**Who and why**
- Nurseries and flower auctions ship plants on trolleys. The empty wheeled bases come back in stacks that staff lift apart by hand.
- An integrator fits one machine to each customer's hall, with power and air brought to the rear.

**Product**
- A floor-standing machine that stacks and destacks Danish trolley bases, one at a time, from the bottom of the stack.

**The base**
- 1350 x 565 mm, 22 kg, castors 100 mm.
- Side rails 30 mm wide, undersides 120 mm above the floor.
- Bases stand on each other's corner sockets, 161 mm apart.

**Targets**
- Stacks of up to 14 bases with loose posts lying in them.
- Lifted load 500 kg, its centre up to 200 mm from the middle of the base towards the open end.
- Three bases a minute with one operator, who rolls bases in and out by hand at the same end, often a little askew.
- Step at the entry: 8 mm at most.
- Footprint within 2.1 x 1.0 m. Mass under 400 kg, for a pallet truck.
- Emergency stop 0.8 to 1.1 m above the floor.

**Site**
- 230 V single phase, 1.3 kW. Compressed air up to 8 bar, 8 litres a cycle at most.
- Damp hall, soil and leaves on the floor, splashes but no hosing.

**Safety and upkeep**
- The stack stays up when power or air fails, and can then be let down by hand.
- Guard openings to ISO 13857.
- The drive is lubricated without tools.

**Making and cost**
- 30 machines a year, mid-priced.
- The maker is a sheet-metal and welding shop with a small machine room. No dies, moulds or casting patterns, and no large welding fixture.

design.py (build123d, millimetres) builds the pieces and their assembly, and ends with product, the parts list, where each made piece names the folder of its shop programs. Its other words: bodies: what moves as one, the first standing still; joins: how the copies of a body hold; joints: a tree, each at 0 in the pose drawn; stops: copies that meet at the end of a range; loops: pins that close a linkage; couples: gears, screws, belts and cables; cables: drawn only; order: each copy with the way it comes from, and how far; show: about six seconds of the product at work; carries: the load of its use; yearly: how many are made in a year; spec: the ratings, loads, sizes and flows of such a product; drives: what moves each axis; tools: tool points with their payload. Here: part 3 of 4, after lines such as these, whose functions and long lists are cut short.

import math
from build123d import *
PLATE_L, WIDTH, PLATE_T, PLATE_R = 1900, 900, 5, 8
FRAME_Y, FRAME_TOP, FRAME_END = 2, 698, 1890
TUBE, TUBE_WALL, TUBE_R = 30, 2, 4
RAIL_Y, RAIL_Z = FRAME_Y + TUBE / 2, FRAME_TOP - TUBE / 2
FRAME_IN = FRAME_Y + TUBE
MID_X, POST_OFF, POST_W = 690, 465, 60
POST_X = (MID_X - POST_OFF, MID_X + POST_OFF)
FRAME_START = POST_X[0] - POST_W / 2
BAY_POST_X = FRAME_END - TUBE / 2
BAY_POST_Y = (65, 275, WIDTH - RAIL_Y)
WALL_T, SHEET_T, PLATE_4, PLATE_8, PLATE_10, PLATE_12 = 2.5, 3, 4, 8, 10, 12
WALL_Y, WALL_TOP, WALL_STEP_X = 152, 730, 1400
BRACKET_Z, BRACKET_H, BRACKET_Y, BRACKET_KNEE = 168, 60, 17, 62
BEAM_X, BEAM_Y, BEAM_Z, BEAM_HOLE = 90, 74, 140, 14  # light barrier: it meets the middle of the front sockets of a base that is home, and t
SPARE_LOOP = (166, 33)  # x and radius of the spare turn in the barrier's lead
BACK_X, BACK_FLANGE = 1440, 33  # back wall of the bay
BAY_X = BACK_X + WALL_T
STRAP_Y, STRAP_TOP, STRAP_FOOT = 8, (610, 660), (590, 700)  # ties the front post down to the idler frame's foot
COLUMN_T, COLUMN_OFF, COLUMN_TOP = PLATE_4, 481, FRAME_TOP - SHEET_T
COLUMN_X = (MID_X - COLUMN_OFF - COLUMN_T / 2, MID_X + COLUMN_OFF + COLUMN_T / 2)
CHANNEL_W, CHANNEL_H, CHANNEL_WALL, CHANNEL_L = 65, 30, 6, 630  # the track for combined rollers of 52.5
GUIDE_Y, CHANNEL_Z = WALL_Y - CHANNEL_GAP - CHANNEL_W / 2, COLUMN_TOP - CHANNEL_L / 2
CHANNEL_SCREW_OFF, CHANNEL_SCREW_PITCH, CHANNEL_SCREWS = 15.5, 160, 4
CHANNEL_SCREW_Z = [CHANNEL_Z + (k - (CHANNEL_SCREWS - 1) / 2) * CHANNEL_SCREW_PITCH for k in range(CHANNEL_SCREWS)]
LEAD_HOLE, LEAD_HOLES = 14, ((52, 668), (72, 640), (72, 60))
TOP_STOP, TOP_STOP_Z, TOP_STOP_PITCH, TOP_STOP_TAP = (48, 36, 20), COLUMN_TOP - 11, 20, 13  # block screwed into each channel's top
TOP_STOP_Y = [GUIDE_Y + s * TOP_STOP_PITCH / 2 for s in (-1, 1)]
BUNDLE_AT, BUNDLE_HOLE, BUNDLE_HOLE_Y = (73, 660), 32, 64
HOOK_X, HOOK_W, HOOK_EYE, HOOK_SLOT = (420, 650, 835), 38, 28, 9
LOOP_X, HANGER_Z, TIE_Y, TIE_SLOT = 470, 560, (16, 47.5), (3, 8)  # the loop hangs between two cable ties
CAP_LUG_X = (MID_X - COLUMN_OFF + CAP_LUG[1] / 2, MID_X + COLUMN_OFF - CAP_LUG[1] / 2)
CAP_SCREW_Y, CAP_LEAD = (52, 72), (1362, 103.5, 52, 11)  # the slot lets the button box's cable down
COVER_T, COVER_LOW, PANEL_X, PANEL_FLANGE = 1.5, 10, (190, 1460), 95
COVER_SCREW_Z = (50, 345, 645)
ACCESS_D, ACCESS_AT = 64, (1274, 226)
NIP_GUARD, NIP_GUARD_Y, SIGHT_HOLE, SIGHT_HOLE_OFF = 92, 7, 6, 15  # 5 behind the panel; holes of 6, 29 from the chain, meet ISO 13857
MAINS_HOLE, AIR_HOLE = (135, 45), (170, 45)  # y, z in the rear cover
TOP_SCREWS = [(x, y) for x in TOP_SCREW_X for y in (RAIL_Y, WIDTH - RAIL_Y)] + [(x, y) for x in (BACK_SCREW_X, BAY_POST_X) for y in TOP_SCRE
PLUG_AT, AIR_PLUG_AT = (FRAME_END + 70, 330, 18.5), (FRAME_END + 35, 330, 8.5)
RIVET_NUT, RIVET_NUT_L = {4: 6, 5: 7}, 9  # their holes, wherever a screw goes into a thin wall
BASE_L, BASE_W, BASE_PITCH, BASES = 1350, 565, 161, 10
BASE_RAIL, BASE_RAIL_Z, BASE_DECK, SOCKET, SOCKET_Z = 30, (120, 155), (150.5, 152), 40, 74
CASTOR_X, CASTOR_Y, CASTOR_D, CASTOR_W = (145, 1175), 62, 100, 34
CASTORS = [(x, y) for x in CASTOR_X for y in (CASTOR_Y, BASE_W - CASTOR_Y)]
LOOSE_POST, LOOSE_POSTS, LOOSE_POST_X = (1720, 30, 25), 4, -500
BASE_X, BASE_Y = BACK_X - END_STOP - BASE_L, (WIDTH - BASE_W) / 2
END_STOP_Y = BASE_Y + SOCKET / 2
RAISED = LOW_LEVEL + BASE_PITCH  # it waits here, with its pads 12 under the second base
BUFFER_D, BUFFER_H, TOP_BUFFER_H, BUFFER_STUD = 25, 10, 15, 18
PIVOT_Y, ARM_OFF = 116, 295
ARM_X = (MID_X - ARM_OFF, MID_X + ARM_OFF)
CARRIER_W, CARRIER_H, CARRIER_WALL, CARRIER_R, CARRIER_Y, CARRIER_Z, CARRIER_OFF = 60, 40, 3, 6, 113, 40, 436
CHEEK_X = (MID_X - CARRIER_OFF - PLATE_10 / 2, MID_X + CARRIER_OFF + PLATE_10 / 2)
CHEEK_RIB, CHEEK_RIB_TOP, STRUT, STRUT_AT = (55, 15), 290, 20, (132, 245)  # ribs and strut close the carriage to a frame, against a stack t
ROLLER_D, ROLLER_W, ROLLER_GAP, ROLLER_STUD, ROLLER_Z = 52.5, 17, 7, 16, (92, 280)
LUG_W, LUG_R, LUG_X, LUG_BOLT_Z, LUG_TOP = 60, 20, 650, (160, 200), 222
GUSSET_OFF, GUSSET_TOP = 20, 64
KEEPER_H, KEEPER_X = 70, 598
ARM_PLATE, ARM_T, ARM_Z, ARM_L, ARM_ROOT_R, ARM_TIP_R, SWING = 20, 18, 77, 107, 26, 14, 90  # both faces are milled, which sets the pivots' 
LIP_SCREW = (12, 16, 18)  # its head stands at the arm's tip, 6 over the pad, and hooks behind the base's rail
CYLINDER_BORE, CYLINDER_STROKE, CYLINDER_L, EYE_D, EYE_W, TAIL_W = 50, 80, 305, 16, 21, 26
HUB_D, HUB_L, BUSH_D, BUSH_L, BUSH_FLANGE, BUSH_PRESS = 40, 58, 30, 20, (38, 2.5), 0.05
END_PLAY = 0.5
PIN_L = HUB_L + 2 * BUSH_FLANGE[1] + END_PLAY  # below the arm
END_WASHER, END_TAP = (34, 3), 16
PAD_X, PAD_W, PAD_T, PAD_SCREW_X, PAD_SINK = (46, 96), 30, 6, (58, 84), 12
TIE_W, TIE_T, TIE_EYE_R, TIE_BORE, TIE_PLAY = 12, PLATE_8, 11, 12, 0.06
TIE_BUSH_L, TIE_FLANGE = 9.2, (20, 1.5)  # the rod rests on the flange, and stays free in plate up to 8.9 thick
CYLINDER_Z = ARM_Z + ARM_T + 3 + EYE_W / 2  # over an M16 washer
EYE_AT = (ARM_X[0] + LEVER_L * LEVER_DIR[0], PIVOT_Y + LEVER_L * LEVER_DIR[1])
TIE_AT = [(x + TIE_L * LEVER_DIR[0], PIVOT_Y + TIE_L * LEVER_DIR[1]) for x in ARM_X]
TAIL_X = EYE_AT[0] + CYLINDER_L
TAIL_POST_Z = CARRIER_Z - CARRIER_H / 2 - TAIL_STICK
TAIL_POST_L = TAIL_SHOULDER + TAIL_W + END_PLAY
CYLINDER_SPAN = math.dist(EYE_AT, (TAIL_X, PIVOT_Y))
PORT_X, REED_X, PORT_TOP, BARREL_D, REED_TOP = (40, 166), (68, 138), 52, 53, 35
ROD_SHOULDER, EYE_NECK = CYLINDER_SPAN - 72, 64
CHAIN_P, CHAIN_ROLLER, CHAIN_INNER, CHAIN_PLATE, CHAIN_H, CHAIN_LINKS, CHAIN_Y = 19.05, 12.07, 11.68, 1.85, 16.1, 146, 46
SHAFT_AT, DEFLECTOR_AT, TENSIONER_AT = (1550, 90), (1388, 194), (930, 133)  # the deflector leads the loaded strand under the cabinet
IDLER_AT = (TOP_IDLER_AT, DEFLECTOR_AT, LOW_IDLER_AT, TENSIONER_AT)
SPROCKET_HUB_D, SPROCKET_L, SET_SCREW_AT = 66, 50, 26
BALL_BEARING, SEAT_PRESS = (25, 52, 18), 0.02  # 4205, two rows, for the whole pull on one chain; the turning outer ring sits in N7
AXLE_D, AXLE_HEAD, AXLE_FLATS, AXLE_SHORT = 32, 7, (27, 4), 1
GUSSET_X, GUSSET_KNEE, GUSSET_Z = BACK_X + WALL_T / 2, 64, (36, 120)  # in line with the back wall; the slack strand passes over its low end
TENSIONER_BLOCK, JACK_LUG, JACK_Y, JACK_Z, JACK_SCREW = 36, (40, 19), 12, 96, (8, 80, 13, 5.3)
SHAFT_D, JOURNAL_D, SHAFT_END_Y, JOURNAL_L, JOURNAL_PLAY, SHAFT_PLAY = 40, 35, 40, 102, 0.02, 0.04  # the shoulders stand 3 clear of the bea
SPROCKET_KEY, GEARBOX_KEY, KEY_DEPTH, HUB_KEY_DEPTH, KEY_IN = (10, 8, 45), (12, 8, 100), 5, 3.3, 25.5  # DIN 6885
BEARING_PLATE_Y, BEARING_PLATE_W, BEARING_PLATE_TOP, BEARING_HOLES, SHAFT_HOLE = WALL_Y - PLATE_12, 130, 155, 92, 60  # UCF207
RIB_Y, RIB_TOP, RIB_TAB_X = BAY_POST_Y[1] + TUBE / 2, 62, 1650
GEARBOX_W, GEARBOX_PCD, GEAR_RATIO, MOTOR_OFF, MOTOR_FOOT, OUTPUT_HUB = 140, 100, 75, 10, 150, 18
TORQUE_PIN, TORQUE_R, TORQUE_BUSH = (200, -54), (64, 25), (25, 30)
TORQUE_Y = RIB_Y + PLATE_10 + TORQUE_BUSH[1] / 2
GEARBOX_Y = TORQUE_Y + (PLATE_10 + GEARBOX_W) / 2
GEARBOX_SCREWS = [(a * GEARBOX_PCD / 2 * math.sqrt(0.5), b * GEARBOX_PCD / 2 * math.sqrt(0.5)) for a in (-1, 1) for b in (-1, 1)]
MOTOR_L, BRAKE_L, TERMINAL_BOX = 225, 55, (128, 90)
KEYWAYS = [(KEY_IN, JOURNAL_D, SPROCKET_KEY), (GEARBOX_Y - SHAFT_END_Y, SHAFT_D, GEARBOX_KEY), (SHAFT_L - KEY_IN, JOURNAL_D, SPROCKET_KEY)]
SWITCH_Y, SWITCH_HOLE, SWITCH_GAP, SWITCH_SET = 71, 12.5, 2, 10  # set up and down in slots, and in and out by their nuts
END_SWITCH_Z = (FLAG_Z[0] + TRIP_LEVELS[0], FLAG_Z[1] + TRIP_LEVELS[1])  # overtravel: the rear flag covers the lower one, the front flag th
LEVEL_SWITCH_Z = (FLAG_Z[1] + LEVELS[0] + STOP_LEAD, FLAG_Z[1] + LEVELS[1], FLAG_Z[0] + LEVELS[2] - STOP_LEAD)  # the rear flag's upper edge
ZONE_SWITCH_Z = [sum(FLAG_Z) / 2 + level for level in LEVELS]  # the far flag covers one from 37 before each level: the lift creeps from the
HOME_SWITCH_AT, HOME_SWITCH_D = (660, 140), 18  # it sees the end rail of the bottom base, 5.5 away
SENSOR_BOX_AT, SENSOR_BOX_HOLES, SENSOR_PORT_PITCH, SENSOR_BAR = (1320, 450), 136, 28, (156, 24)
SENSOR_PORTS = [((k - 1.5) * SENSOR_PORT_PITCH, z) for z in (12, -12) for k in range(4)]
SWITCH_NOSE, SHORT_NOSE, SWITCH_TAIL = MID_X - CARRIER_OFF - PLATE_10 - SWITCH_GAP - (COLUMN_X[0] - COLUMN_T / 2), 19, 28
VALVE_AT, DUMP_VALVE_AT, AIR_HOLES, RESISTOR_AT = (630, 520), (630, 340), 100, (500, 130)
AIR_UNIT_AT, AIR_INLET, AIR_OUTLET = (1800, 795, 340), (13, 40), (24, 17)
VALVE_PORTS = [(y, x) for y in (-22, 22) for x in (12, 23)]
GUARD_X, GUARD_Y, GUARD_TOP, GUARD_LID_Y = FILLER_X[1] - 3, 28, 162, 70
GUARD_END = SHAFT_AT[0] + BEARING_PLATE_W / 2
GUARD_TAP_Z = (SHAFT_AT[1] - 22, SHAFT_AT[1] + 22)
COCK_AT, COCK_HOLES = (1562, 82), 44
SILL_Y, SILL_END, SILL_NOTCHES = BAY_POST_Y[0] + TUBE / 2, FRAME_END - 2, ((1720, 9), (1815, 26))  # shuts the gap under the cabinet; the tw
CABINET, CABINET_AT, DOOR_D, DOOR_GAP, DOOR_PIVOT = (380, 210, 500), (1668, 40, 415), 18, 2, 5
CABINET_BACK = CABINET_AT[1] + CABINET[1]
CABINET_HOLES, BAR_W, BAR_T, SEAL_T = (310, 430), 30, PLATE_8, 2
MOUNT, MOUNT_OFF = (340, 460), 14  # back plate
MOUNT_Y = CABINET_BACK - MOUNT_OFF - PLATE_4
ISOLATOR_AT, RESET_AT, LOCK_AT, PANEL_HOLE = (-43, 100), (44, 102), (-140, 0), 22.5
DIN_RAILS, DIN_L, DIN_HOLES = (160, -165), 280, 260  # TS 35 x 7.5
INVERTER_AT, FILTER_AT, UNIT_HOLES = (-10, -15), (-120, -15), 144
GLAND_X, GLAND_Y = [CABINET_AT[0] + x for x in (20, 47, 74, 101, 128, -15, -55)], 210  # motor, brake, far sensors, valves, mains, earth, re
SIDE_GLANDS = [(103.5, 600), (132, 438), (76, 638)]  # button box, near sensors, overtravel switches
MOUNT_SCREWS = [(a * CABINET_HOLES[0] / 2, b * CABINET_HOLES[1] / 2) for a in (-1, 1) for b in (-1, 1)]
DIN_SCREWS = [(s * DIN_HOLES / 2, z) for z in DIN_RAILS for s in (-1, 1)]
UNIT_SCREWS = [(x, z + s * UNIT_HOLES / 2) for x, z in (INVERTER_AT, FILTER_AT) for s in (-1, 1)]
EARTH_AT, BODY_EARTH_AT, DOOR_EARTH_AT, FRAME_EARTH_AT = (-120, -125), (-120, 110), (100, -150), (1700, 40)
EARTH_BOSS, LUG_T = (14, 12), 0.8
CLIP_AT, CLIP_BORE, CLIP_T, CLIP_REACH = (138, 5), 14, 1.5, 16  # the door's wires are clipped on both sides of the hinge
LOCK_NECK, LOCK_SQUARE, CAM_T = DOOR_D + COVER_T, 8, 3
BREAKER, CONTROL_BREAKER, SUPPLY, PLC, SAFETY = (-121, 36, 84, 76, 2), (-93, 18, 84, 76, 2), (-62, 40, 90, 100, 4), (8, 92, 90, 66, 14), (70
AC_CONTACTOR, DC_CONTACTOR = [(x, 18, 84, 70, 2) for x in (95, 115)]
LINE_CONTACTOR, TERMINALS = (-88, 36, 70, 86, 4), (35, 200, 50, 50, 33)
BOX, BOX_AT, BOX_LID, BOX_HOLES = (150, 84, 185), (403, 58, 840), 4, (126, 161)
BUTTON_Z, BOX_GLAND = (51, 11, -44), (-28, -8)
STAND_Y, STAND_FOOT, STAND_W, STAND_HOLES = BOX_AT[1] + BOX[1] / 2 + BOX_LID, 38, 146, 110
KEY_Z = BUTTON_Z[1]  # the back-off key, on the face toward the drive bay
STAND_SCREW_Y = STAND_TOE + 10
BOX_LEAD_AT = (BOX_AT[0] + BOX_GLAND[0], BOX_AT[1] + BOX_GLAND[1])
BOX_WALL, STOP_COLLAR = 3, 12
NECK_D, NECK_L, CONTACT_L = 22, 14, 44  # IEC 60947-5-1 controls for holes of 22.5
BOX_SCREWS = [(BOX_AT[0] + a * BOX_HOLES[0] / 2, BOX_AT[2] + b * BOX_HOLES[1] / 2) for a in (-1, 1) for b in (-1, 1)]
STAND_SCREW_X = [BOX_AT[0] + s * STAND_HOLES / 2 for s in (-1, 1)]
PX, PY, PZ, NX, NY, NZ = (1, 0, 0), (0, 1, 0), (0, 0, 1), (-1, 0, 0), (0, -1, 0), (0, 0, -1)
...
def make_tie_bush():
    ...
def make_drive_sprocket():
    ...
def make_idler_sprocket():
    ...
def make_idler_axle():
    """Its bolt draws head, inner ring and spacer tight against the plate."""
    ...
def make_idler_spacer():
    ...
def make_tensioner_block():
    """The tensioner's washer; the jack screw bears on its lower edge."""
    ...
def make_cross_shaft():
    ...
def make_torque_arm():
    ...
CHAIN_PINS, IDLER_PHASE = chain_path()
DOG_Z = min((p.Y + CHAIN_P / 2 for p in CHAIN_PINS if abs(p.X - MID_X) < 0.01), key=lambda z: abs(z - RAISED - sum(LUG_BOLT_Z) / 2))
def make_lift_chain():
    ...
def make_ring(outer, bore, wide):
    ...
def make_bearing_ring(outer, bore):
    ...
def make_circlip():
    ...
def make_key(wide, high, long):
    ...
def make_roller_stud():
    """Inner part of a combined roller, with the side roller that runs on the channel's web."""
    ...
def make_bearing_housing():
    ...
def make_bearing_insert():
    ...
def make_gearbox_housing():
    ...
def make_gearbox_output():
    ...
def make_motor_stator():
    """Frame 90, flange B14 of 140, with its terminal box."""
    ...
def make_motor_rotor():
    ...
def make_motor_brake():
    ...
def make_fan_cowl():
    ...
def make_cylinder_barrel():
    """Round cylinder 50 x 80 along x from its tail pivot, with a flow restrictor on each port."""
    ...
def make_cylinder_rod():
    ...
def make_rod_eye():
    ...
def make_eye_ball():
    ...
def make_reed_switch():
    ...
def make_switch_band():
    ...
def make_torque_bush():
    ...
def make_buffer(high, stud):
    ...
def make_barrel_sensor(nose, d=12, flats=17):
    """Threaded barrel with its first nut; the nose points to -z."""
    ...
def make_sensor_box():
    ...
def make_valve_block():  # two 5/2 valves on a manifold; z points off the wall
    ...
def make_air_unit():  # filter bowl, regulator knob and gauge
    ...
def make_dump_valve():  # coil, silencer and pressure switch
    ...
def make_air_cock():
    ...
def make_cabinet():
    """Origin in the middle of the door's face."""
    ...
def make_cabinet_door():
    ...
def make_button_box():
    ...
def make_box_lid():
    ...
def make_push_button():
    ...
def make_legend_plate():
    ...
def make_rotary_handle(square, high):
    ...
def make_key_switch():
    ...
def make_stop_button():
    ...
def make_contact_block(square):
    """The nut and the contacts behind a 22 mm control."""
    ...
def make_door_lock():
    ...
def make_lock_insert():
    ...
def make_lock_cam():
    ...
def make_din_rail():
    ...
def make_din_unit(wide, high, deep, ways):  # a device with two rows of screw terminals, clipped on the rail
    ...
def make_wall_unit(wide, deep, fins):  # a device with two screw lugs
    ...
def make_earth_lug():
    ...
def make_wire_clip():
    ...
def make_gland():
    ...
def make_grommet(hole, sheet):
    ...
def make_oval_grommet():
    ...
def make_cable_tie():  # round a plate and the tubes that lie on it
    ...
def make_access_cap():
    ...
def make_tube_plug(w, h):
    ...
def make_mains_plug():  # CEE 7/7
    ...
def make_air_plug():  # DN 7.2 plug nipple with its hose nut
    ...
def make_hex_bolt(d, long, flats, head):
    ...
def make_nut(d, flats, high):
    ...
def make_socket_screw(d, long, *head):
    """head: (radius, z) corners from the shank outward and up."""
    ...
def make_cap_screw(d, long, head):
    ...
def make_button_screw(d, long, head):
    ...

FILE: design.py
def make_trolley_base():
    with BuildPart() as base:
        with BuildSketch(Plane.XY.offset(BASE_RAIL_Z[0])):
            window(2, BASE_L - 2, 2, BASE_W - 2, mode=Mode.ADD)
            window(2 + BASE_RAIL, BASE_L - 2 - BASE_RAIL, 2 + BASE_RAIL, BASE_W - 2 - BASE_RAIL)
        extrude(amount=BASE_RAIL_Z[1] - BASE_RAIL_Z[0])
        block(4, BASE_L - 4, 4, BASE_W - 4, BASE_RAIL_Z[0] + 2, BASE_RAIL_Z[1] - 2, CUT)
        block(2, BASE_L - 2, 2, BASE_W - 2, *BASE_DECK)
        for x in (2, BASE_L - 2 - BASE_RAIL):
            block(x, x + BASE_RAIL, SOCKET, BASE_W - SOCKET, BASE_DECK[1], BASE_RAIL_Z[1], CUT)
        with Locations((BASE_L / 2, BASE_W / 2, SOCKET_Z)), GridLocations(BASE_L - SOCKET, BASE_W - SOCKET, 2, 2):
            Box(SOCKET, SOCKET, BASE_PITCH, align=LOW)
            Box(SOCKET - 6, SOCKET - 6, BASE_PITCH, align=LOW, mode=CUT)
        for x, y in CASTORS:
            with BuildSketch(Plane.XZ.offset(-y)):
                Polygon((x - 12, CASTOR_D / 2 - 12), (x + 12, CASTOR_D / 2 - 12), (x + 62, BASE_RAIL_Z[0]), (x + 62, BASE_DECK[0]), (x - 4, BASE_DECK[0]), (x - 4, BASE_RAIL_Z[0]), align=None)
            extrude(amount=CASTOR_W / 2 + 4, both=True)
            block(x - CASTOR_D, x + CASTOR_D, y - CASTOR_W / 2, y + CASTOR_W / 2, 0, BASE_RAIL_Z[0] - 8, CUT)
    return base.part


def make_trolley_wheel():
    r, half = CASTOR_D / 2, CASTOR_W / 2
    with BuildPart() as wheel:
        revolve(half_section((0, -half), (12, -half), (16, 4 - half), (r - 14, 4 - half), (r - 12, 1 - half), (r - 4, 1 - half), (r, 5 - half), (r, half - 5), (r - 4, half - 1), (r - 12, half - 1), (r - 14, half - 4), (16, half - 4), (12, half), (0, half)), Axis.Z)
    return wheel.part


def make_trolley_post():
    long, wide, high = LOOSE_POST
    with BuildPart() as post:
        block(0, long, -wide / 2, wide / 2, 0, high)
        block(0, long, 1.5 - wide / 2, wide / 2 - 1.5, 1.5, high - 1.5, CUT)
        with Locations((long / 2, -wide / 2, high / 2)), GridLocations(55, 0, 28, 1):
            Box(28, 4, 12, mode=CUT)
    return post.part


# Where the copies stand. Lists for both sides give the near side's copies first.

def across(p):
    return (p[0], WIDTH - p[1], p[2])


def sides(places, even="y"):
    """The places, and their mirror images on the far side. even: the piece's own axis along which it is symmetric."""
    far = []
    for place in places:
        plane = Plane(place)
        x, z = [Vector(v.X, -v.Y, v.Z) for v in (plane.x_dir, plane.z_dir)]
        far.append(Location(Plane(across(tuple(plane.origin)), x_dir=-x if even == "x" else x, z_dir=-z if even == "z" else z)))
    return [*places, *far]


def moved(places, z, turned=False):
    """The places, shifted along their own z, and turned over if asked."""
    return [p * Location((0, 0, z), (180 * turned, 0, 0)) for p in places]


def upright(y, x=0, z=0):
    """The place of a flat piece that is drawn in x and z."""
    return at(x, y, z, NY)


def on_mount(x, z, off=0):
    return at(CABINET_AT[0] + x, MOUNT_Y - off, CABINET_AT[2] + z, NY)


def on_door(x, z, off=0):
    return at(CABINET_AT[0] + x, CABINET_AT[1] - off, CABINET_AT[2] + z, NY)


ORIGIN, FAR = Location(), Location((0, WIDTH, 0))
COVER_TOP, ARM_TOP = FRAME_TOP + COVER_T, RAISED + ARM_Z + ARM_T
CHEEK_FACES = [(CHEEK_X[0] - PLATE_10 / 2, NX), (CHEEK_X[1] + PLATE_10 / 2, PX)]
COLUMN_FACES = [(COLUMN_X[0] - COLUMN_T / 2, NX), (COLUMN_X[1] + COLUMN_T / 2, PX)]
CYLINDER_WAY = (*(Vector(EYE_AT) - Vector(TAIL_X, PIVOT_Y)).normalized(),)

channels = sides([at(MID_X - COLUMN_OFF, GUIDE_Y, CHANNEL_Z, PZ, NY), at(MID_X + COLUMN_OFF, GUIDE_Y, CHANNEL_Z, NZ, NY)], "z")
channel_screws = sides([at(x, GUIDE_Y + CHANNEL_SCREW_OFF, z, way) for x, way in COLUMN_FACES for z in CHANNEL_SCREW_Z])
top_stops = sides([at(MID_X + s * (COLUMN_OFF - CHANNEL_WALL), GUIDE_Y, TOP_STOP_Z, PZ, (-s, 0, 0)) for s in (-1, 1)])
hangers = sides([at(LOOP_X, 0, 0, PX)], "z")
cable_ties = sides([at(LOOP_X, 0, HANGER_Z), at(KEEPER_X, 0, RAISED + sum(LUG_BOLT_Z) / 2, NZ, NX)], "z")
rollers = sides([at(x, GUIDE_Y, RAISED + z, way, (0, way[0], 0)) for x, way in CHEEK_FACES for z in ROLLER_Z], "x")
arms = [at(x, PIVOT_Y, RAISED + ARM_Z + ARM_T / 2, PZ, NX) for x in ARM_X]
pivots = sides([at(x, PIVOT_Y, RAISED + ARM_Z, PZ, NX) for x in ARM_X])
pads = moved(pivots, ARM_T)
ties = sides([at(*p, RAISED + ARM_Z, NZ) for p in TIE_AT])
cylinders = sides([at(TAIL_X, PIVOT_Y, RAISED + CYLINDER_Z, PZ, CYLINDER_WAY)])
eyes = [p * Pos(CYLINDER_SPAN) for p in cylinders]
tail_posts = sides([at(TAIL_X, PIVOT_Y, RAISED + TAIL_POST_Z)])
end_washers = moved(pivots, -PIN_L, True) + moved(tail_posts, TAIL_POST_L)
dog_bolts = sides([at(LUG_X, CHAIN_Y - PLATE_10 / 2, RAISED + z, NY) for z in LUG_BOLT_Z])
idlers = sides([at(x, CHAIN_Y, z, PY, (math.cos(IDLER_PHASE[x, z]), 0, math.sin(IDLER_PHASE[x, z]))) for x, z in IDLER_AT])
idler_seats = [at(x, FRAME_IN - PLATE_10, z, NY) for x, z in IDLER_AT]
idler_bolts = sides(moved(idler_seats[:-1], 3) + moved(idler_seats[-1:], PLATE_8))
jacks = sides([at(TENSIONER_AT[0], JACK_Y, JACK_Z)])
sprockets = sides([at(SHAFT_AT[0], CHAIN_Y, SHAFT_AT[1], PY)])
shaft = at(SHAFT_AT[0], SHAFT_END_Y, SHAFT_AT[1], PY)
keys = [shaft * at(d / 2 - KEY_DEPTH, 0, z, PX, PZ) for z, d, _ in KEYWAYS]
bearings = [at(SHAFT_AT[0], BEARING_PLATE_Y, SHAFT_AT[1], NY), at(SHAFT_AT[0], WIDTH - BEARING_PLATE_Y, SHAFT_AT[1], PY, PZ)]
bearing_bolts = [p * Pos(a * BEARING_HOLES / 2, b * BEARING_HOLES / 2, 15) for p in bearings for a in (-1, 1) for b in (-1, 1)]
gearbox = at(SHAFT_AT[0], GEARBOX_Y, SHAFT_AT[1])
motor = gearbox * Pos(MOTOR_OFF, 0, MOTOR_FOOT)
torque_arm = upright(TORQUE_Y, *SHAFT_AT)
torque_bolt = torque_arm * at(*TORQUE_PIN, -TORQUE_BUSH[1] / 2, NZ)
front_switches = [at(COLUMN_FACES[0][0], SWITCH_Y, z, NX) for z in (END_SWITCH_Z[1], LEVEL_SWITCH_Z[2])]
rear_switches = [at(COLUMN_FACES[1][0], y, z, PX) for y, heights in ((SWITCH_Y, (END_SWITCH_Z[0], *LEVEL_SWITCH_Z[:2])), (WIDTH - SWITCH_Y, ZONE_SWITCH_Z)) for z in heights]
end_switches, lift_switches = [rear_switches[0], front_switches[0]], [*rear_switches[1:3], front_switches[1], *rear_switches[3:]]
home_switch = at(BAY_X, *HOME_SWITCH_AT, PX)
barriers = sides([at(BEAM_X, BEAM_Y - COLUMN_T / 2, BEAM_Z, NY)])
sensor_boxes = sides([at(SENSOR_BOX_AT[0], WALL_Y - PLATE_8, SENSOR_BOX_AT[1], NY)])
valves, dump_valve, air_unit, cock = at(BAY_X, *VALVE_AT, PX), at(BAY_X, *DUMP_VALVE_AT, PX), at(*AIR_UNIT_AT, PX), at(COCK_AT[0], GUARD_Y, COCK_AT[1], NY)
fittings = WALL_FITTINGS + COCK_FITTINGS + RECESS_FITTINGS
unit_screws = [p * Pos(s * SENSOR_BOX_HOLES / 2, 0, 7) for p in sensor_boxes for s in (-1, 1)] + [on_mount(*p, 7) for p in UNIT_SCREWS]
cabinet, box, lock = Location(CABINET_AT), Location(BOX_AT), on_door(*LOCK_AT)
wire_clips = [on_mount(*CLIP_AT), cabinet * DOOR_CLIP]
earths = [on_mount(*EARTH_AT), cabinet * BODY_EARTH, cabinet * DOOR_EARTH, at(FRAME_EARTH_AT[0], RIB_Y, FRAME_EARTH_AT[1], NY, PZ)]  # back plate, cabinet, door, frame
box_gland = box * at(*BOX_GLAND, -BOX[2] / 2, NZ)
box_controls = [box * at(-BOX[0] / 2, 0, z, NX) for z in BUTTON_Z] + [box * at(0, 0, BOX[2] / 2)]
key_switch = box * at(BOX[0] / 2, 0, KEY_Z, PX)
panel_screws = [at(x, FRAME_Y - COVER_T, z, NY) for x in POST_X for z in COVER_SCREW_Z] + [at(x, y, FRAME_TOP) for x in CAP_LUG_X for y in CAP_SCREW_Y]
cover_screws = (sides(panel_screws) + [at(BAY_POST_X, WIDTH - FRAME_Y + COVER_T, z, PY) for z in COVER_SCREW_Z] + [at(x, y, COVER_TOP) for x, y in TOP_SCREWS]
                + [at(FRAME_END + COVER_T, y, z, PX) for y in BAY_POST_Y for z in COVER_SCREW_Z] + [at(x, STAND_SCREW_Y, FRAME_TOP + PLATE_4) for x in STAND_SCREW_X])
rivet_nuts = moved(cover_screws[:6] + cover_screws[10:16] + cover_screws[20:-2], -COVER_T, True) + moved(cover_screws[-2:], -PLATE_4, True)
cover_screws.append(at(BAY_POST_X, SILL_Y + SHEET_T, COVER_SCREW_Z[0], PY))  # the sill guard's, in the rear post
rivet_nuts += moved(cover_screws[-1:], -SHEET_T, True)
bases = [Location((BASE_X, BASE_Y, PLATE_T + k * BASE_PITCH)) for k in range(BASES)]

if __name__ == "__main__":
    side_post, bay_post, top_rail, front_column, rear_column, cap_lug = make_side_post(), make_bay_post(), make_top_rail(), make_front_column(), make_rear_column(), make_cap_lug()

    idler_frame, deflector_plate, bearing_plate, cabinet_bar = make_idler_frame(), make_deflector_plate(), make_bearing_plate(), make_cabinet_bar()
    tensioner_plate, tensioner_block, jack_lug, jack_screw, jack_nut = make_tensioner_plate(), make_tensioner_block(), make_jack_lug(), make_hex_bolt(*JACK_SCREW), make_nut(8, 13, 6.8)
    entry_bracket, barrier_lug, channel, buffer, top_buffer = make_entry_bracket(), make_barrier_lug(), make_guide_channel(), make_buffer(BUFFER_H, PLATE_T), make_buffer(TOP_BUFFER_H, BUFFER_STUD)
    sensor_bar, strap, end_stop, hanger, top_stop, hook = make_sensor_bar(), make_frame_strap(), make_end_stop(), make_hose_hanger(), make_top_stop(), make_lead_hook()
    beam, cheek, hub, tail_post, lug, gusset, dog, keeper = make_carrier_beam(), make_cheek(), make_hub(), make_tail_post(), make_chain_lug(), make_lug_gusset(), make_chain_dog(), make_chain_keeper()
    front_arm, rear_arm, pin, bush, end_washer, pad = make_front_arm(), make_rear_arm(), make_arm_pin(), make_arm_bush(), make_end_washer(), make_wear_pad()
    tie_rod, tie_bush, stud, tyre = make_tie_rod(), make_tie_bush(), make_roller_stud(), make_ring(ROLLER_D, 36.1, ROLLER_W - 0.1)
    barrel, rod, eye, ball, reed, band = make_cylinder_barrel(), make_cylinder_rod(), make_rod_eye(), make_eye_ball(), make_reed_switch(), make_switch_band()
    sprocket, idler, axle, spacer, chain, circlip = make_drive_sprocket(), make_idler_sprocket(), make_idler_axle(), make_idler_spacer(), make_lift_chain(), make_circlip()
    inner_ring, outer_ring = make_bearing_ring(33.6, BALL_BEARING[0]), make_bearing_ring(BALL_BEARING[1], 34.2)
    housing, insert, short_key = make_bearing_housing(), make_bearing_insert(), make_key(*SPROCKET_KEY)
    lift_switch, short_sensor, sensor_box, gland, din_rail = make_barrel_sensor(SWITCH_NOSE), make_barrel_sensor(SHORT_NOSE), make_sensor_box(), make_gland(), make_din_rail()
    button, contacts, cable_tie, earth_lug, brake_contactor = make_push_button(), make_contact_block(30), make_cable_tie(), make_earth_lug(), make_din_unit(*AC_CONTACTOR[1:])
    grommet, thick_grommet, wide_grommet = make_grommet(LEAD_HOLE, COVER_T), make_grommet(LEAD_HOLE, COLUMN_T), make_grommet(BUNDLE_HOLE, COLUMN_T)
    bolt_16, bolt_12, dog_bolt = make_hex_bolt(16, 40, 24, 10), make_hex_bolt(12, 30, 18, 7.5), make_hex_bolt(12, 45, 18, 7.5)
    washer_16, washer_12, earth_washer, seal_washer = make_ring(30, 17, 3), make_ring(24, 13, 2.5), make_ring(11, 6.4, LUG_T), make_ring(16, 6.7, SEAL_T)
    thin_nut, switch_nut, lock_nut = make_nut(16, 24, 8), make_nut(12, 18, 6), make_nut(12, 18, 14.4)
    lip_screw, screw_8, screw_6, earth_screw, long_screw_6 = [make_cap_screw(*size) for size in (LIP_SCREW, (8, 20, 13), (6, 10, 10), (6, 12, 10), (6, 30, 10))]
    short_screw_4, screw_4, long_screw_4 = [make_cap_screw(4, long, 7) for long in (6, 12, 16)]
    tie_screw, end_screw, cover_screw = make_button_screw(8, 25, 14), make_button_screw(8, 16, 14), make_button_screw(5, 12, 9.5)
    pad_screw, set_screw, grub_screw = make_socket_screw(5, 12, (2.5, -3.1), (5.6, 0)), make_socket_screw(8, 12, (4, 0)), make_socket_screw(6, 6, (3, 0))
    rivet_nut, small_rivet_nut = [make_ring(RIVET_NUT[d], d, RIVET_NUT_L) for d in (5, 4)]
    tube_plug, access_cap = make_tube_plug(TUBE, TUBE), make_access_cap()
    front_doubler, rear_doubler, deflector_gusset, nip_guard, cheek_rib, strut = make_front_doubler(), make_rear_doubler(), make_deflector_gusset(), make_nip_guard(), make_cheek_rib(), make_carriage_strut()
    base, wheel, loose_post = make_trolley_base(), make_trolley_wheel(), make_trolley_post()

    assembly = Compound(children=[
        ORIGIN * make_floor_plate(),  # Floor plate-1
        ORIGIN * make_near_wall(),  # Near wall-1
        FAR * make_far_wall(),  # Far wall-1
        *[p * front_doubler for p in sides([upright(WALL_Y - PLATE_4 / 2)], "z")],  # Front doubler
        *[p * rear_doubler for p in sides([upright(WALL_Y - PLATE_4 / 2)], "z")],  # Rear doubler
        ORIGIN * make_back_wall(),  # Back wall-1
        *[p * side_post for p in sides([at(x, RAIL_Y, PLATE_T) for x in POST_X], "x")],  # Side post
        *[at(BAY_POST_X, y, PLATE_T) * bay_post for y in BAY_POST_Y],  # Bay post
        *[at(FRAME_START, y, RAIL_Z, PX) * top_rail for y in (RAIL_Y, WIDTH - RAIL_Y)],  # Top rail
        at(BAY_POST_X, FRAME_IN, RAIL_Z, PY) * make_rear_rail(),  # Rear rail-1
        *[p * front_column for p in sides([at(COLUMN_X[0], 0, 0, PX)], "z")],  # Front column
        *[p * rear_column for p in sides([at(COLUMN_X[1], 0, 0, PX)], "z")],  # Rear column
        *[p * cap_lug for p in sides([at(x, FRAME_IN, COLUMN_TOP - PLATE_10 / 2) for x in CAP_LUG_X], "z")],  # Cap lug
        *[p * idler_frame for p in sides([upright(FRAME_IN - PLATE_10 / 2)], "z")],  # Idler frame
        *[p * tensioner_plate for p in sides([upright(FRAME_IN - PLATE_10 / 2)], "z")],  # Tensioner plate
        *[p * jack_lug for p in sides([at(TENSIONER_AT[0], FRAME_IN - PLATE_10, JACK_Z - PLATE_10 / 2)], "z")],  # Jack lug
        *[p * deflector_plate for p in sides([upright(FRAME_IN - PLATE_10 / 2)], "z")],  # Deflector plate
        *[p * deflector_gusset for p in sides([at(GUSSET_X, 0, 0, PX)], "z")],  # Deflector gusset
        *[p * nip_guard for p in sides([upright(NIP_GUARD_Y + SHEET_T / 2)], "z")],  # Nip guard
        *[p * bearing_plate for p in sides([upright(BEARING_PLATE_Y + PLATE_12 / 2, SHAFT_AT[0])], "z")],  # Bearing plate
        upright(RIB_Y + PLATE_10 / 2) * make_torque_rib(),  # Torque rib-1
        *[upright(CABINET_BACK + SEAL_T + BAR_T / 2, CABINET_AT[0], CABINET_AT[2] + s * CABINET_HOLES[1] / 2) * cabinet_bar for s in (-1, 1)],  # Cabinet bar
        *[p * entry_bracket for p in sides([at(0, 0, BRACKET_Z)], "z")],  # Entry bracket
        *[p * barrier_lug for p in sides([at(BEAM_X, BEAM_Y, BEAM_Z)], "x")],  # Barrier lug
        *[p * sensor_bar for p in moved(sensor_boxes, -PLATE_8 / 2)],  # Sensor bar
        *[p * strap for p in sides([upright(STRAP_Y)], "z")],  # Frame strap
        *[p * hanger for p in hangers],  # Hose hanger
        Location((0, 0, PLATE_T)) * make_filler_post(),  # Filler post-1
        ORIGIN * make_air_recess(),  # Air recess-1
        *[p * end_stop for p in sides([upright(END_STOP_Y, BACK_X)], "z")],  # End stop
        *[p * channel for p in channels],  # Guide channel
        *[p * screw_6 for p in channel_screws],  # Channel screw
        *[p * buffer for p in sides([at(x, GUIDE_Y, PLATE_T) for x in CHEEK_X])],  # Buffer
        *[p * top_stop for p in top_stops],  # Top stop
        *[p * top_buffer for p in sides([at(x, GUIDE_Y, TOP_STOP_Z - TOP_STOP[2] / 2, NZ) for x in CHEEK_X])],  # Top buffer
        *[p * screw_8 for p in sides([at(x, y, TOP_STOP_Z, way) for x, way in COLUMN_FACES for y in TOP_STOP_Y])],  # Top stop screw
        ORIGIN * make_near_cap(),  # Near cap-1
        FAR * make_far_cap(),  # Far cap-1
        *[p * hook for p in sides([at(x, *BUNDLE_AT, PX) for x in HOOK_X], "z")],  # Lead hook
        ORIGIN * make_near_panel(),  # Near panel-1
        FAR * make_far_panel(),  # Far panel-1
        Location((0, 0, FRAME_TOP)) * make_top_cover(),  # Top cover-1
        ORIGIN * make_rear_cover(),  # Rear cover-1
        *[p * cover_screw for p in cover_screws],  # Cover screw
        *[p * rivet_nut for p in rivet_nuts],  # Rivet nut
        *[p * small_rivet_nut for p in moved(fittings, 0, True)],  # Small rivet nut
        *[p * tube_plug for p in sides([at(FRAME_START, RAIL_Y, RAIL_Z, NX), at(FRAME_END, RAIL_Y, RAIL_Z, PX)])],  # Tube plug
        *[p * access_cap for p in sides([at(ACCESS_AT[0], FRAME_Y - COVER_T, ACCESS_AT[1], NY)])],  # Access cap
        ORIGIN * make_chain_guard(),  # Chain guard-1
        ORIGIN * make_sill_guard(),  # Sill guard-1
        *[at(GUARD_END + 2 * SHEET_T, BEARING_PLATE_Y + PLATE_12 / 2, z, PX) * earth_screw for z in GUARD_TAP_Z],  # Guard screw

        *[p * beam for p in sides([at(MID_X, CARRIER_Y, RAISED + CARRIER_Z, PX)])],  # Carrier beam
        *[p * cheek for p in sides([at(x, 0, RAISED, PX) for x in CHEEK_X], "z")],  # Cheek
        *[p * cheek_rib for p in sides([at(MID_X + s * CARRIER_OFF, CARRIER_Y - (CARRIER_W - PLATE_8) / 2, RAISED, (0, s, 0), (-s, 0, 0)) for s in (-1, 1)], "z")],  # Cheek rib
        *[p * strut for p in sides([at(MID_X, STRUT_AT[0], RAISED + STRUT_AT[1], PX)], "x")],  # Carriage strut
        *[p * hub for p in moved(pivots, -BUSH_FLANGE[1] - HUB_L)],  # Hub
        *[p * tail_post for p in tail_posts],  # Tail post
        *[p * lug for p in sides([at(LUG_X, 0, RAISED)], "x")],  # Chain lug
        *[p * gusset for p in sides([at(LUG_X + s * GUSSET_OFF, 0, RAISED, PX) for s in (-1, 1)], "z")],  # Lug gusset
        *[p * dog for p in sides([upright(CHAIN_Y, MID_X, DOG_Z)], "z")],  # Chain dog
        *[p * keeper for p in sides([at(0, 0, RAISED + sum(LUG_BOLT_Z) / 2)], "z")],  # Chain keeper
        *[p * washer_12 for p in dog_bolts],  # Dog washer
        *[p * dog_bolt for p in moved(dog_bolts, 2.5)],  # Dog bolt
        *[p * lock_nut for p in moved(dog_bolts, -2 * PLATE_10 - SHEET_T, True)],  # Dog nut
        *[p * stud for p in rollers],  # Roller stud
        *[p * tyre for p in moved(rollers, ROLLER_GAP + 0.05)],  # Guide roller
        *[p * thin_nut for p in moved(rollers, -PLATE_10, True)],  # Roller nut
        *[p * bush for p in moved(pivots, 0, True) + moved(pivots, END_PLAY - PIN_L)],  # Arm bush
        *[p * front_arm for p in sides(arms[:1], "z")],  # Front arm
        *[p * rear_arm for p in sides(arms[1:], "z")],  # Rear arm
        *[p * pin for p in moved(pivots, -PIN_L)],  # Arm pin
        *[p * pad for p in pads],  # Wear pad
        *[p * Pos(x, 0, PAD_T - 0.4) * pad_screw for p in pads for x in PAD_SCREW_X],  # Pad screw
        *[p * Pos(ARM_L) * lip_screw for p in pads],  # Lip screw
        *[p * end_washer for p in end_washers],  # End washer
        *[p * end_screw for p in moved(end_washers, END_WASHER[1])],  # End screw
        *[p * tie_rod for p in sides([at(TIE_AT[0][0] + ARM_OFF, TIE_AT[0][1], RAISED + ARM_Z - TIE_BUSH_L + TIE_T / 2)])],  # Tie rod
        *[p * tie_bush for p in ties],  # Tie bush
        *[p * tie_screw for p in moved(ties, TIE_BUSH_L + TIE_FLANGE[1])],  # Tie screw
        *[p * barrel for p in cylinders],  # Cylinder barrel
        *[p * rod for p in cylinders],  # Cylinder rod
        *[p * Pos(x) * reed for p in cylinders for x in REED_X],  # Reed switch
        *[p * Pos(x) * band for p in cylinders for x in REED_X],  # Switch band
        *[p * at(ROD_SHOULDER, 0, 0, PX) * thin_nut for p in cylinders],  # Rod nut
        *[p * eye for p in eyes],  # Rod eye
        *[p * ball for p in eyes],  # Eye ball
        *[p * washer_16 for p in moved(eyes, -EYE_W / 2 - 3)],  # Eye washer
        *[p * bolt_16 for p in moved(eyes, EYE_W / 2)],  # Eye bolt

        gearbox * make_gearbox_housing(),  # Gearbox housing-1
        gearbox * make_gearbox_output(),  # Gearbox output-1
        gearbox * OUTPUT_GRUB * grub_screw,  # Gearbox set screw-1
        motor * make_motor_stator(),  # Motor stator-1
        motor * make_motor_rotor(),  # Motor rotor-1
        motor * Pos(Z=MOTOR_L) * make_motor_brake(),  # Motor brake-1
        motor * Pos(Z=MOTOR_L) * make_fan_cowl(),  # Fan cowl-1
        torque_arm * make_torque_arm(),  # Torque arm-1
        *[torque_arm * Pos(x, z, PLATE_10 / 2) * screw_8 for x, z in GEARBOX_SCREWS],  # Gearbox screw
        torque_arm * Pos(*TORQUE_PIN) * make_torque_bush(),  # Torque bush-1
        torque_bolt * washer_12,  # Torque washer-1
        torque_bolt * Pos(Z=2.5) * make_hex_bolt(12, 60, 18, 7.5),  # Torque bolt-1
        *[p * lock_nut for p in moved([torque_bolt], -TORQUE_BUSH[1] - PLATE_10, True)],  # Torque nut
        shaft * make_cross_shaft(),  # Cross shaft-1
        keys[1] * make_key(*GEARBOX_KEY),  # Gearbox key-1
        *[p * short_key for p in keys[::2]],  # Sprocket key
        *[p * housing for p in bearings],  # Bearing housing
        *[p * insert for p in bearings],  # Bearing insert
        *[p * grub * grub_screw for p in bearings for grub in GRUB_PLACES],  # Bearing set screw
        *[p * washer_12 for p in bearing_bolts],  # Bearing washer
        *[p * bolt_12 for p in moved(bearing_bolts, 2.5)],  # Bearing bolt
        *[p * sprocket for p in sprockets],  # Drive sprocket
        *[p * at(JOURNAL_D / 2 - KEY_DEPTH + SPROCKET_KEY[1] + 12, 0, SET_SCREW_AT, PX) * set_screw for p in sprockets],  # Set screw
        *[p * idler for p in idlers],  # Idler sprocket
        *[p * outer_ring for p in moved(idlers, -BALL_BEARING[2] / 2)],  # Idler bearing outer
        *[p * inner_ring for p in moved(idlers, -BALL_BEARING[2] / 2)],  # Idler bearing inner
        *[p * circlip for p in moved(idlers, BALL_BEARING[2] / 2)],  # Circlip
        *[p * axle for p in moved(sides(idler_seats), -PLATE_10 - AXLE_SHORT, True)],  # Idler axle
        *[p * spacer for p in moved(sides(idler_seats), -PLATE_10, True)],  # Idler spacer
        *[p * washer_16 for p in sides(idler_seats[:-1])],  # Idler washer
        *[p * tensioner_block for p in sides(idler_seats[-1:])],  # Tensioner block
        *[p * bolt_16 for p in idler_bolts],  # Idler bolt
        *[p * jack_screw for p in moved(jacks, TENSIONER_AT[1] - TENSIONER_BLOCK / 2 - JACK_SCREW[3] - JACK_Z)],  # Jack screw
        *[p * jack_nut for p in jacks],  # Jack nut
        *[p * chain for p in sides([upright(CHAIN_Y)], "z")],  # Lift chain

        *[p * lift_switch for p in lift_switches],  # Lift switch
        *[p * lift_switch for p in end_switches],  # Overtravel switch
        home_switch * make_barrel_sensor(SHORT_NOSE, HOME_SWITCH_D, 24),  # Home switch-1
        home_switch * at(0, 0, -WALL_T, NZ) * make_nut(HOME_SWITCH_D, 24, 4),  # Home switch nut-1
        *[p * short_sensor for p in barriers],  # Light barrier
        *[p * switch_nut for p in moved(front_switches + rear_switches + barriers, -COLUMN_T, True)],  # Switch nut
        *[p * sensor_box for p in sensor_boxes],  # Sensor box
        valves * make_valve_block(),  # Valve block-1
        dump_valve * make_dump_valve(),  # Dump valve-1
        air_unit * make_air_unit(),  # Air service unit-1
        cock * make_air_cock(),  # Air cock-1
        at(BAY_X, *RESISTOR_AT, PX) * make_wall_unit(40, 30, 3),  # Braking resistor-1
        *[p * long_screw_4 for p in moved(fittings, 7)],  # Fitting screw
        cabinet * make_cabinet(),  # Cabinet-1
        cabinet * make_cabinet_door(),  # Cabinet door-1
        on_mount(0, 0, -PLATE_4) * make_back_plate(),  # Back plate-1
        *[on_mount(*p) * long_screw_6 for p in MOUNT_SCREWS],  # Cabinet screw
        *[on_mount(*p, -PLATE_4 - MOUNT_OFF - SEAL_T) * seal_washer for p in MOUNT_SCREWS],  # Sealing washer
        *[p * earth_washer for p in earths],  # Earth lock washer
        *[p * earth_lug for p in moved(earths, LUG_T)],  # Earth lug
        *[p * earth_screw for p in moved(earths, 2 * LUG_T)],  # Earth screw
        *[p * make_nut(6, 10, 5.2) for p in moved(earths[:1], -PLATE_4, True)],  # Earth nut
        *[p * make_wire_clip() for p in wire_clips],  # Wire clip
        *[p * screw_6 for p in moved(wire_clips, CLIP_T)],  # Clip screw
        *[on_mount(0, z) * din_rail for z in DIN_RAILS],  # DIN rail
        *[on_mount(*p, 1) * short_screw_4 for p in DIN_SCREWS],  # Rail screw
        on_mount(BREAKER[0], DIN_RAILS[0]) * make_din_unit(*BREAKER[1:]),  # Circuit breaker-1
        on_mount(CONTROL_BREAKER[0], DIN_RAILS[0]) * make_din_unit(*CONTROL_BREAKER[1:]),  # Control breaker-1
        on_mount(SUPPLY[0], DIN_RAILS[0]) * make_din_unit(*SUPPLY[1:]),  # Power supply-1
        on_mount(PLC[0], DIN_RAILS[0]) * make_din_unit(*PLC[1:]),  # PLC-1
        on_mount(SAFETY[0], DIN_RAILS[0]) * make_din_unit(*SAFETY[1:]),  # Safety relay-1
        *[on_mount(unit[0], DIN_RAILS[0]) * brake_contactor for unit in (AC_CONTACTOR, DC_CONTACTOR)],  # Brake contactor
        on_mount(LINE_CONTACTOR[0], DIN_RAILS[1]) * make_din_unit(*LINE_CONTACTOR[1:]),  # Line contactor-1
        on_mount(TERMINALS[0], DIN_RAILS[1]) * make_din_unit(*TERMINALS[1:]),  # Terminal strip-1
        on_mount(*INVERTER_AT) * make_wall_unit(108, 135, 11),  # Frequency inverter-1
        on_mount(*FILTER_AT) * make_wall_unit(50, 45, 0),  # Mains filter-1
        *[p * screw_4 for p in unit_screws],  # Unit screw
        on_door(*ISOLATOR_AT) * make_rotary_handle(64, 30),  # Isolator handle-1
        *[p * make_contact_block(48) for p in moved([on_door(*ISOLATOR_AT)], -COVER_T, True)],  # Isolator switch
        on_door(*RESET_AT) * make_legend_plate(),  # Legend plate-1
        on_door(*RESET_AT, 1.5) * button,  # Reset button-1
        lock * make_door_lock(),  # Door lock-1
        lock * make_lock_insert(),  # Lock insert-1
        lock * Pos(Z=-COVER_T - 5) * make_nut(NECK_D, 27, 5),  # Lock nut-1
        lock * Pos(Z=-LOCK_NECK - CAM_T) * make_lock_cam(),  # Lock cam-1
        lock * at(0, 0, -LOCK_NECK - CAM_T, NZ) * screw_6,  # Cam screw-1
        *[p * gland for p in [cabinet * place for place in CABINET_GLANDS] + [box_gland]],  # Cable gland
        ORIGIN * make_box_stand(),  # Box stand-1
        box * make_button_box(),  # Button box-1
        box * at(0, BOX[1] / 2, 0, PY) * make_box_lid(),  # Box lid-1
        *[at(x, STAND_Y + PLATE_4, z, PY) * long_screw_4 for x, z in BOX_SCREWS],  # Box screw
        box_controls[0] * button,  # Start button-1
        box_controls[1] * button,  # Halt button-1
        box_controls[2] * make_rotary_handle(38, 22),  # Selector switch-1
        key_switch * make_key_switch(),  # Back-off key switch-1
        box_controls[3] * make_ring(32, PANEL_HOLE, STOP_COLLAR),  # Stop collar-1
        box_controls[3] * make_stop_button(),  # Emergency stop button-1
        *[p * contacts for p in moved(box_controls, -BOX_WALL, True) + moved([on_door(*RESET_AT)], -COVER_T, True) + moved([key_switch], -BOX_WALL, True)],  # Contact block
        *[p * grommet for p in (at(*BOX_LEAD_AT, COVER_TOP), *[at(FRAME_END + COVER_T, *hole, PX) for hole in (MAINS_HOLE, AIR_HOLE)], *RECESS_HOLES)],  # Cover grommet
        *[p * thick_grommet for p in sides([at(COLUMN_FACES[0][0], y, z, NX) for y, z in LEAD_HOLES])],  # Column grommet
        *[p * wide_grommet for p in sides([at(COLUMN_FACES[1][0], BUNDLE_HOLE_Y, BUNDLE_AT[1], PX)])],  # Bundle grommet
        at(*CAP_LEAD[:2], FRAME_TOP) * make_oval_grommet(),  # Cap grommet-1
        *[p * cable_tie for p in cable_ties],  # Cable tie
        at(*PLUG_AT, PY) * make_mains_plug(),  # Mains plug-1
        at(*AIR_PLUG_AT, PY) * make_air_plug(),  # Air plug-1

        *[p * base for p in bases],  # Trolley base
        *[p * at(x, y, CASTOR_D / 2, PY) * wheel for p in bases for x, y in CASTORS],  # Trolley wheel

        *[p * Pos(LOOSE_POST_X - BASE_X, BASE_W / 2 + (k - 1.5) * (LOOSE_POST[1] + 4), BASE_DECK[1]) * loose_post for p in bases[:-1] for k in range(LOOSE_POSTS)],  # Trolley post
    ])


# Cables and tubes

def laid(d, *points, body="frame"):
    """Points and directions along a line whose corners are bent to three diameters and a little more."""
    line, through = [Vector(p) for p in points], []
    ways = [(b - a).normalized() for a, b in zip(line, line[1:])]
    stops = [(line[0], ways[0])]
    for p, u, v in zip(line[1:], ways, ways[1:]):
        back = 3.1 * d * math.tan(math.radians(u.get_angle(v)) / 2)
        stops += [(p - u * back, u), (p + v * back, v)]
    for p, way in [*stops, (line[-1], ways[-1])]:
        if not through or (p - Vector(through[-1][1])).length > 1:
            through.append([body, [round(v, 2) for v in p], [round(v, 4) for v in way]])
    return through


def cable(d, finish, *points):
    return {"d": d, "finish": finish, "through": laid(d, *points)}


SIDES, GREY, BLUE, BLACK, GREEN = ("near", "far"), "grey plastic", "blue plastic", "black rubber", "green plastic"
LOW_LANE, LOOP_Z = 108, RAISED + 65  # heights of the way under the cabinet, and of the carriage loops' turn
SOCKET_Y, CABINET_X, CABINET_Z = WALL_Y - PLATE_8 - 44, CABINET_AT[0], CABINET_AT[2]
TERMINAL_LOW, TERMINAL_HIGH, LINE_LOW, LINE_HIGH = [CABINET_Z + DIN_RAILS[1] + s * unit[2] / 2 for unit in (TERMINALS, LINE_CONTACTOR) for s in (-1, 1)]
UNIT_LOW, UNIT_HIGH = [CABINET_Z + INVERTER_AT[1] + s * (UNIT_HOLES / 2 - 8) for s in (-1, 1)]
FRONT_TAIL, REAR_TAIL, ROW_Z = COLUMN_FACES[0][0] - SWITCH_TAIL, COLUMN_FACES[1][0] + SWITCH_TAIL, CABINET_Z + DIN_RAILS[0]


def on_side(s, points):
    return [across(p) if s else p for p in points]


def socket_x(number):
    return SENSOR_BOX_AT[0] + SENSOR_PORTS[number][0]


def to_socket(number, y, z):
    """The last corners of a lead that comes along x at y and z, and goes up or down to a socket of the sensor box."""
    x, level = socket_x(number), SENSOR_BOX_AT[1] + SENSOR_PORTS[number][1]
    return [(x, y, z), (x, y, level), (x, SOCKET_Y, level)]


def in_bundle(start, dy, dz):
    """From x = start through the hooks and the rear column, at its own place in the bundle."""
    y, z = BUNDLE_AT[0] + dy, BUNDLE_AT[1] + dz
    return [(start, y, z), (HOOK_X[-1] + 60, y, z), (COLUMN_X[1] - 90, BUNDLE_HOLE_Y + dy, z)]


def by_bundle(start, dy, dz, number):
    return [*in_bundle(start, dy, dz), *to_socket(number, BUNDLE_HOLE_Y + dy, BUNDLE_AT[1] + dz)]


def to_safety_relay(dy):
    """The last corners of an overtravel switch's lead: through its gland to the top of the safety relay."""
    (y, z), end = SIDE_GLANDS[2], (SAFETY_X - 0.8 * dy, 142 + 0.6 * dy)
    return [(1430, y + 0.45 * dy, z), (1600, y + 0.45 * dy, z), (*end, z), (*end, over(SAFETY, 0)[1])]


def from_the_front(z, x, way):
    """From a switch on the front column up to the high grommet, and in. way: -1 or 1, for two leads one over the other."""
    y, high = LEAD_HOLES[1][0], LEAD_HOLES[1][1] + 2.2 * way
    return [(FRONT_TAIL, SWITCH_Y, z), (x, SWITCH_Y, z), (x, y, high), (270, y, high)]


def to_cylinder(s, d, finish, feed, y, along, high):
    """Out of the bundle, past the hanger's tie, round a free loop, past the keeper's tie and over to the cylinder."""
    off, z, top, end = (SHEET_T + d) / 2, feed[-1][2], RAISED + LUG_TOP + 94 - 1.5 * y, (cylinders[0] * Pos(along, 0, high)).position
    fixed = [*feed, *on_side(s, [(LOOP_X + 70, y + 14, z), (LOOP_X + off, y, z - 66), (LOOP_X + off, y, LOOP_Z)])]
    moving = on_side(s, [(KEEPER_X - off, y, LOOP_Z), (KEEPER_X - off, y, top), (end.X, end.Y, top), tuple(end)])
    through = laid(d, *fixed) + laid(d, *moving, body=f"{SIDES[s]} carriage")
    through[-1][0] = f"{SIDES[s]} cylinder"
    return {"d": d, "finish": finish, "through": through}


def barrier_lead(s):
    """From the sensor down into a spare turn, in through the front column's low grommet, and up behind the post."""
    (x, r), (y, z), tail, start = SPARE_LOOP, LEAD_HOLES[2], BEAM_Y - COLUMN_T / 2 - SWITCH_TAIL, 45
    quarters = [(start + (y - 2 - start) * k / 4, round(math.sin(k * math.pi / 2)), round(math.cos(k * math.pi / 2))) for k in (1, 2, 3)]
    turn = [["frame", list(on_side(s, [(x + r * sin, off, z + r - r * cos)])[0]), [cos, 0, sin]] for off, sin, cos in quarters]
    before = laid(4, *on_side(s, [(BEAM_X, tail, BEAM_Z), (BEAM_X, tail - 14, BEAM_Z), (x - 50, start, z), (x, start, z)]))
    up = COLUMN_X[0] + 19
    return {"d": 4, "finish": GREY, "through": before + turn + laid(4, *on_side(s, [(x, y - 2, z), (up, y - 2, z), (up, 44, z + 30), (up, 44, 630), *by_bundle(330, -5, -7, 1)]))}


def side_cables(s):
    cables, leave, high = [], HOOK_X[1] - 20, BUNDLE_AT[1] + 6
    for k, (dy, y) in enumerate(((4.5, 36), (-4.5, 27))):
        port_y, off = VALVE_PORTS[2 * s + k]
        x, valve_y = BAY_X + off, VALVE_AT[0] + port_y
        feed = [(x, valve_y, VALVE_AT[1] + 49), (x, valve_y, high), *on_side(s, [(x, BUNDLE_HOLE_Y + dy, high), *in_bundle(leave, dy, 6)[::-1]])]
        cables.append(to_cylinder(s, 8, BLUE, feed, y, PORT_X[k], PORT_TOP))
    for k, (dy, y, number) in enumerate(((9, 43, 2), (-9, 20, 3))):
        cables.append(to_cylinder(s, 3, GREY, on_side(s, by_bundle(leave, dy, -1.5, number)[::-1]), y, REED_X[k], REED_TOP))
    levels = [cable(4, GREY, *on_side(s, [(REAR_TAIL, SWITCH_Y, z), *to_socket(n, SWITCH_Y, z)])) for z, n in zip(ZONE_SWITCH_Z if s else LEVEL_SWITCH_Z[:2], (5, 4, 0))]
    return [*cables, barrier_lead(s), *levels]


def to_terminals(number, low=LOW_LANE):
    return [(GLAND_X[number], GLAND_Y, low), (GLAND_X[number], GLAND_Y, TERMINAL_LOW)]


def wire(d, finish, y, a, lane, b):
    """A wire over the back plate, from (x, z) to (x, z) along a level lane."""
    (x0, z0), (x1, z1) = a, b
    return cable(d, finish, (CABINET_X + x0, y, z0), *([(CABINET_X + x0, y, lane), (CABINET_X + x1, y, lane)] if x0 != x1 else []), (CABINET_X + x1, y, z1))


def to_door(d, finish, fixed, level, dx, dy, high, moving):
    """From the height level down through the back plate's clip, round a free loop, and up through the door's clip to the height high."""
    back, front = [(p * Pos(CLIP_REACH, 0, CLIP_T + CLIP_BORE / 2)).position for p in wire_clips]
    x, low = back.X + dx, back.Z - 20
    through = laid(d, *fixed, (x, back.Y + dy, level), (x, back.Y + dy, low)) + laid(d, (x, front.Y - dy, low), (x, front.Y - dy, high), *moving, body="door")
    return {"d": d, "finish": finish, "through": through}


def from_lug(number, far):
    """The end of an earth lug, and the first corner of its wire."""
    return [tuple((earths[number] * Pos(17 + x, 0, LUG_T + 2.3)).position) for x in (0, far)]


def under(unit, off):
    return unit[0] + off, ROW_Z - unit[2] / 2


def over(unit, off):
    return unit[0] + off, ROW_Z + unit[2] / 2


MOTOR_GLAND = (motor * Pos(TERMINAL_BOX[0], 0, TERMINAL_BOX[1] - 22)).position
ISOLATOR_X, ISOLATOR_Z = CABINET_X + ISOLATOR_AT[0], CABINET_Z + ISOLATOR_AT[1]
UNIT_IN, DUMP_IN, UNIT_OUT, DUMP_OUT = [(place * Pos(port)).position for port in ((-54, *AIR_INLET), (AIR_OUTLET[0], 34, AIR_OUTLET[1])) for place in (air_unit, dump_valve)]
DUMP_COIL, PRESSURE_SWITCH, COCK_Y, HOSE_Z = (dump_valve * Pos(-22, 60, 43)).position, (dump_valve * Pos(24, -65, 40)).position, GUARD_Y - 13, PLATE_T + 4
BREAKER_X, SAFETY_X, RESET_X = CABINET_X + BREAKER[0], CABINET_X + SAFETY[0], CABINET_X + RESET_AT[0]
BUTTON_BACK, KEY_BACK = [BOX_AT[0] + s * (BOX[0] / 2 - BOX_WALL - CONTACT_L) for s in (-1, 1)]

# Supplies, and what they feed
#   230 V, one phase, 16 A plug, 3 x 1.5 mm2: terminals, isolator, C16 breaker, filter, line contactor, inverter. Filter and motor cable leak under 3.5 mA.
#   230 V behind the C2 control breaker: the 24 V supply (0.5 A), and the motor brake (0.2 A) through its two contactors, 5 x 0.75 mm2.
#   Earth: from the terminals to the back plate, the cabinet, its door and the frame, each on a screw of its own; to motor, brake and resistor case by a core of their cables.
#   3 x 230 V, 7 A, from the 1.5 kW inverter: lift motor (1.1 kW, 4.5 A), screened 4 x 1.5 mm2.
#   Braking resistor, 5 x 1 mm2: it takes the energy of lowering. Its thermal switch feeds the line contactor's coil, so a hot resistor takes the inverter off the mains.
#   The brake lifts only while both its contactors are in. The inverter's brake relay pulls in the first (AC side) once the motor has torque, and drops it at
#     every standstill and every trip. A PLC output works the second (DC side, for a quick drop) at every start and stop. Both coils are fed by the safety relay.
#   24 V, 2.5 A, from the supply: PLC, safety relay, three contactor coils, the dump valve's coil, four valve coils (0.1 A each, PLC outputs), all switches.
#   PLC inputs, by the near sensor box: three level switches, two reed switches, the light barrier's receiver.
#   By the far sensor box: three zone switches, two reed switches, home switch, pressure switch, the barrier's sender. In the cabinet: inverter ready, safety relay on.
#   In the zone of the level that it is to stop at, the lift creeps at 20 mm/s, and stops within 3 mm. If zone and level switches disagree, a carriage lags, and the lift stops.
#   A base's sockets or side rails break the light beam for as long as any of it is in the bay. The raised stack is lowered only onto an empty bay (beam and home switch
#     both free) or onto a base that is home (both covered); under the waiting level the sinking stack itself enters the beam. The arms swing only at the low and the waiting level.
#   Button box cable, 14 x 0.34 mm2: start, halt and selector to the PLC; both channels of the emergency stop and of the back-off key to the safety relay.
#     The lift lowers only while start is held.
#   The emergency stop and both overtravel switches go straight to the safety relay. It opens the inverter's torque-off inputs, both brake contactors, the dump valve
#     and the valve coils. The door's button resets it, through the mirror contacts of both brake contactors, so that a welded one is found.
#   Off an overtravel switch: the back-off key mutes these two inputs, never the emergency stop, for a minute at most, so that the relay can be reset. The relay's
#     signal outputs tell the PLC that the key is turned, and which switch is covered. The lift then only creeps away from that switch, while start is held, and stops
#     at the next level; no cycle starts until the key is turned back. Without current, the brake's hand release lets a raised stack down in short pulls.
#   Air, 8 bar at most: plug, cock, service unit set to 6 bar, dump valve, one 5/2 double-solenoid valve a side, 8 mm tubes to the cylinders.
#     Without current the dump valve shuts the supply and vents both cylinders; it fills them again slowly.
cables = [
    *side_cables(0), *side_cables(1),
    cable(4, GREY, *from_the_front(LEVEL_SWITCH_Z[2], 152, 1), *by_bundle(315, 0, -7, 0)),
    cable(4, GREY, *from_the_front(END_SWITCH_Z[1], 160, -1), *in_bundle(345, 5, -7), (1385, BUNDLE_HOLE_Y + 5, BUNDLE_AT[1] - 7), *to_safety_relay(-5)),
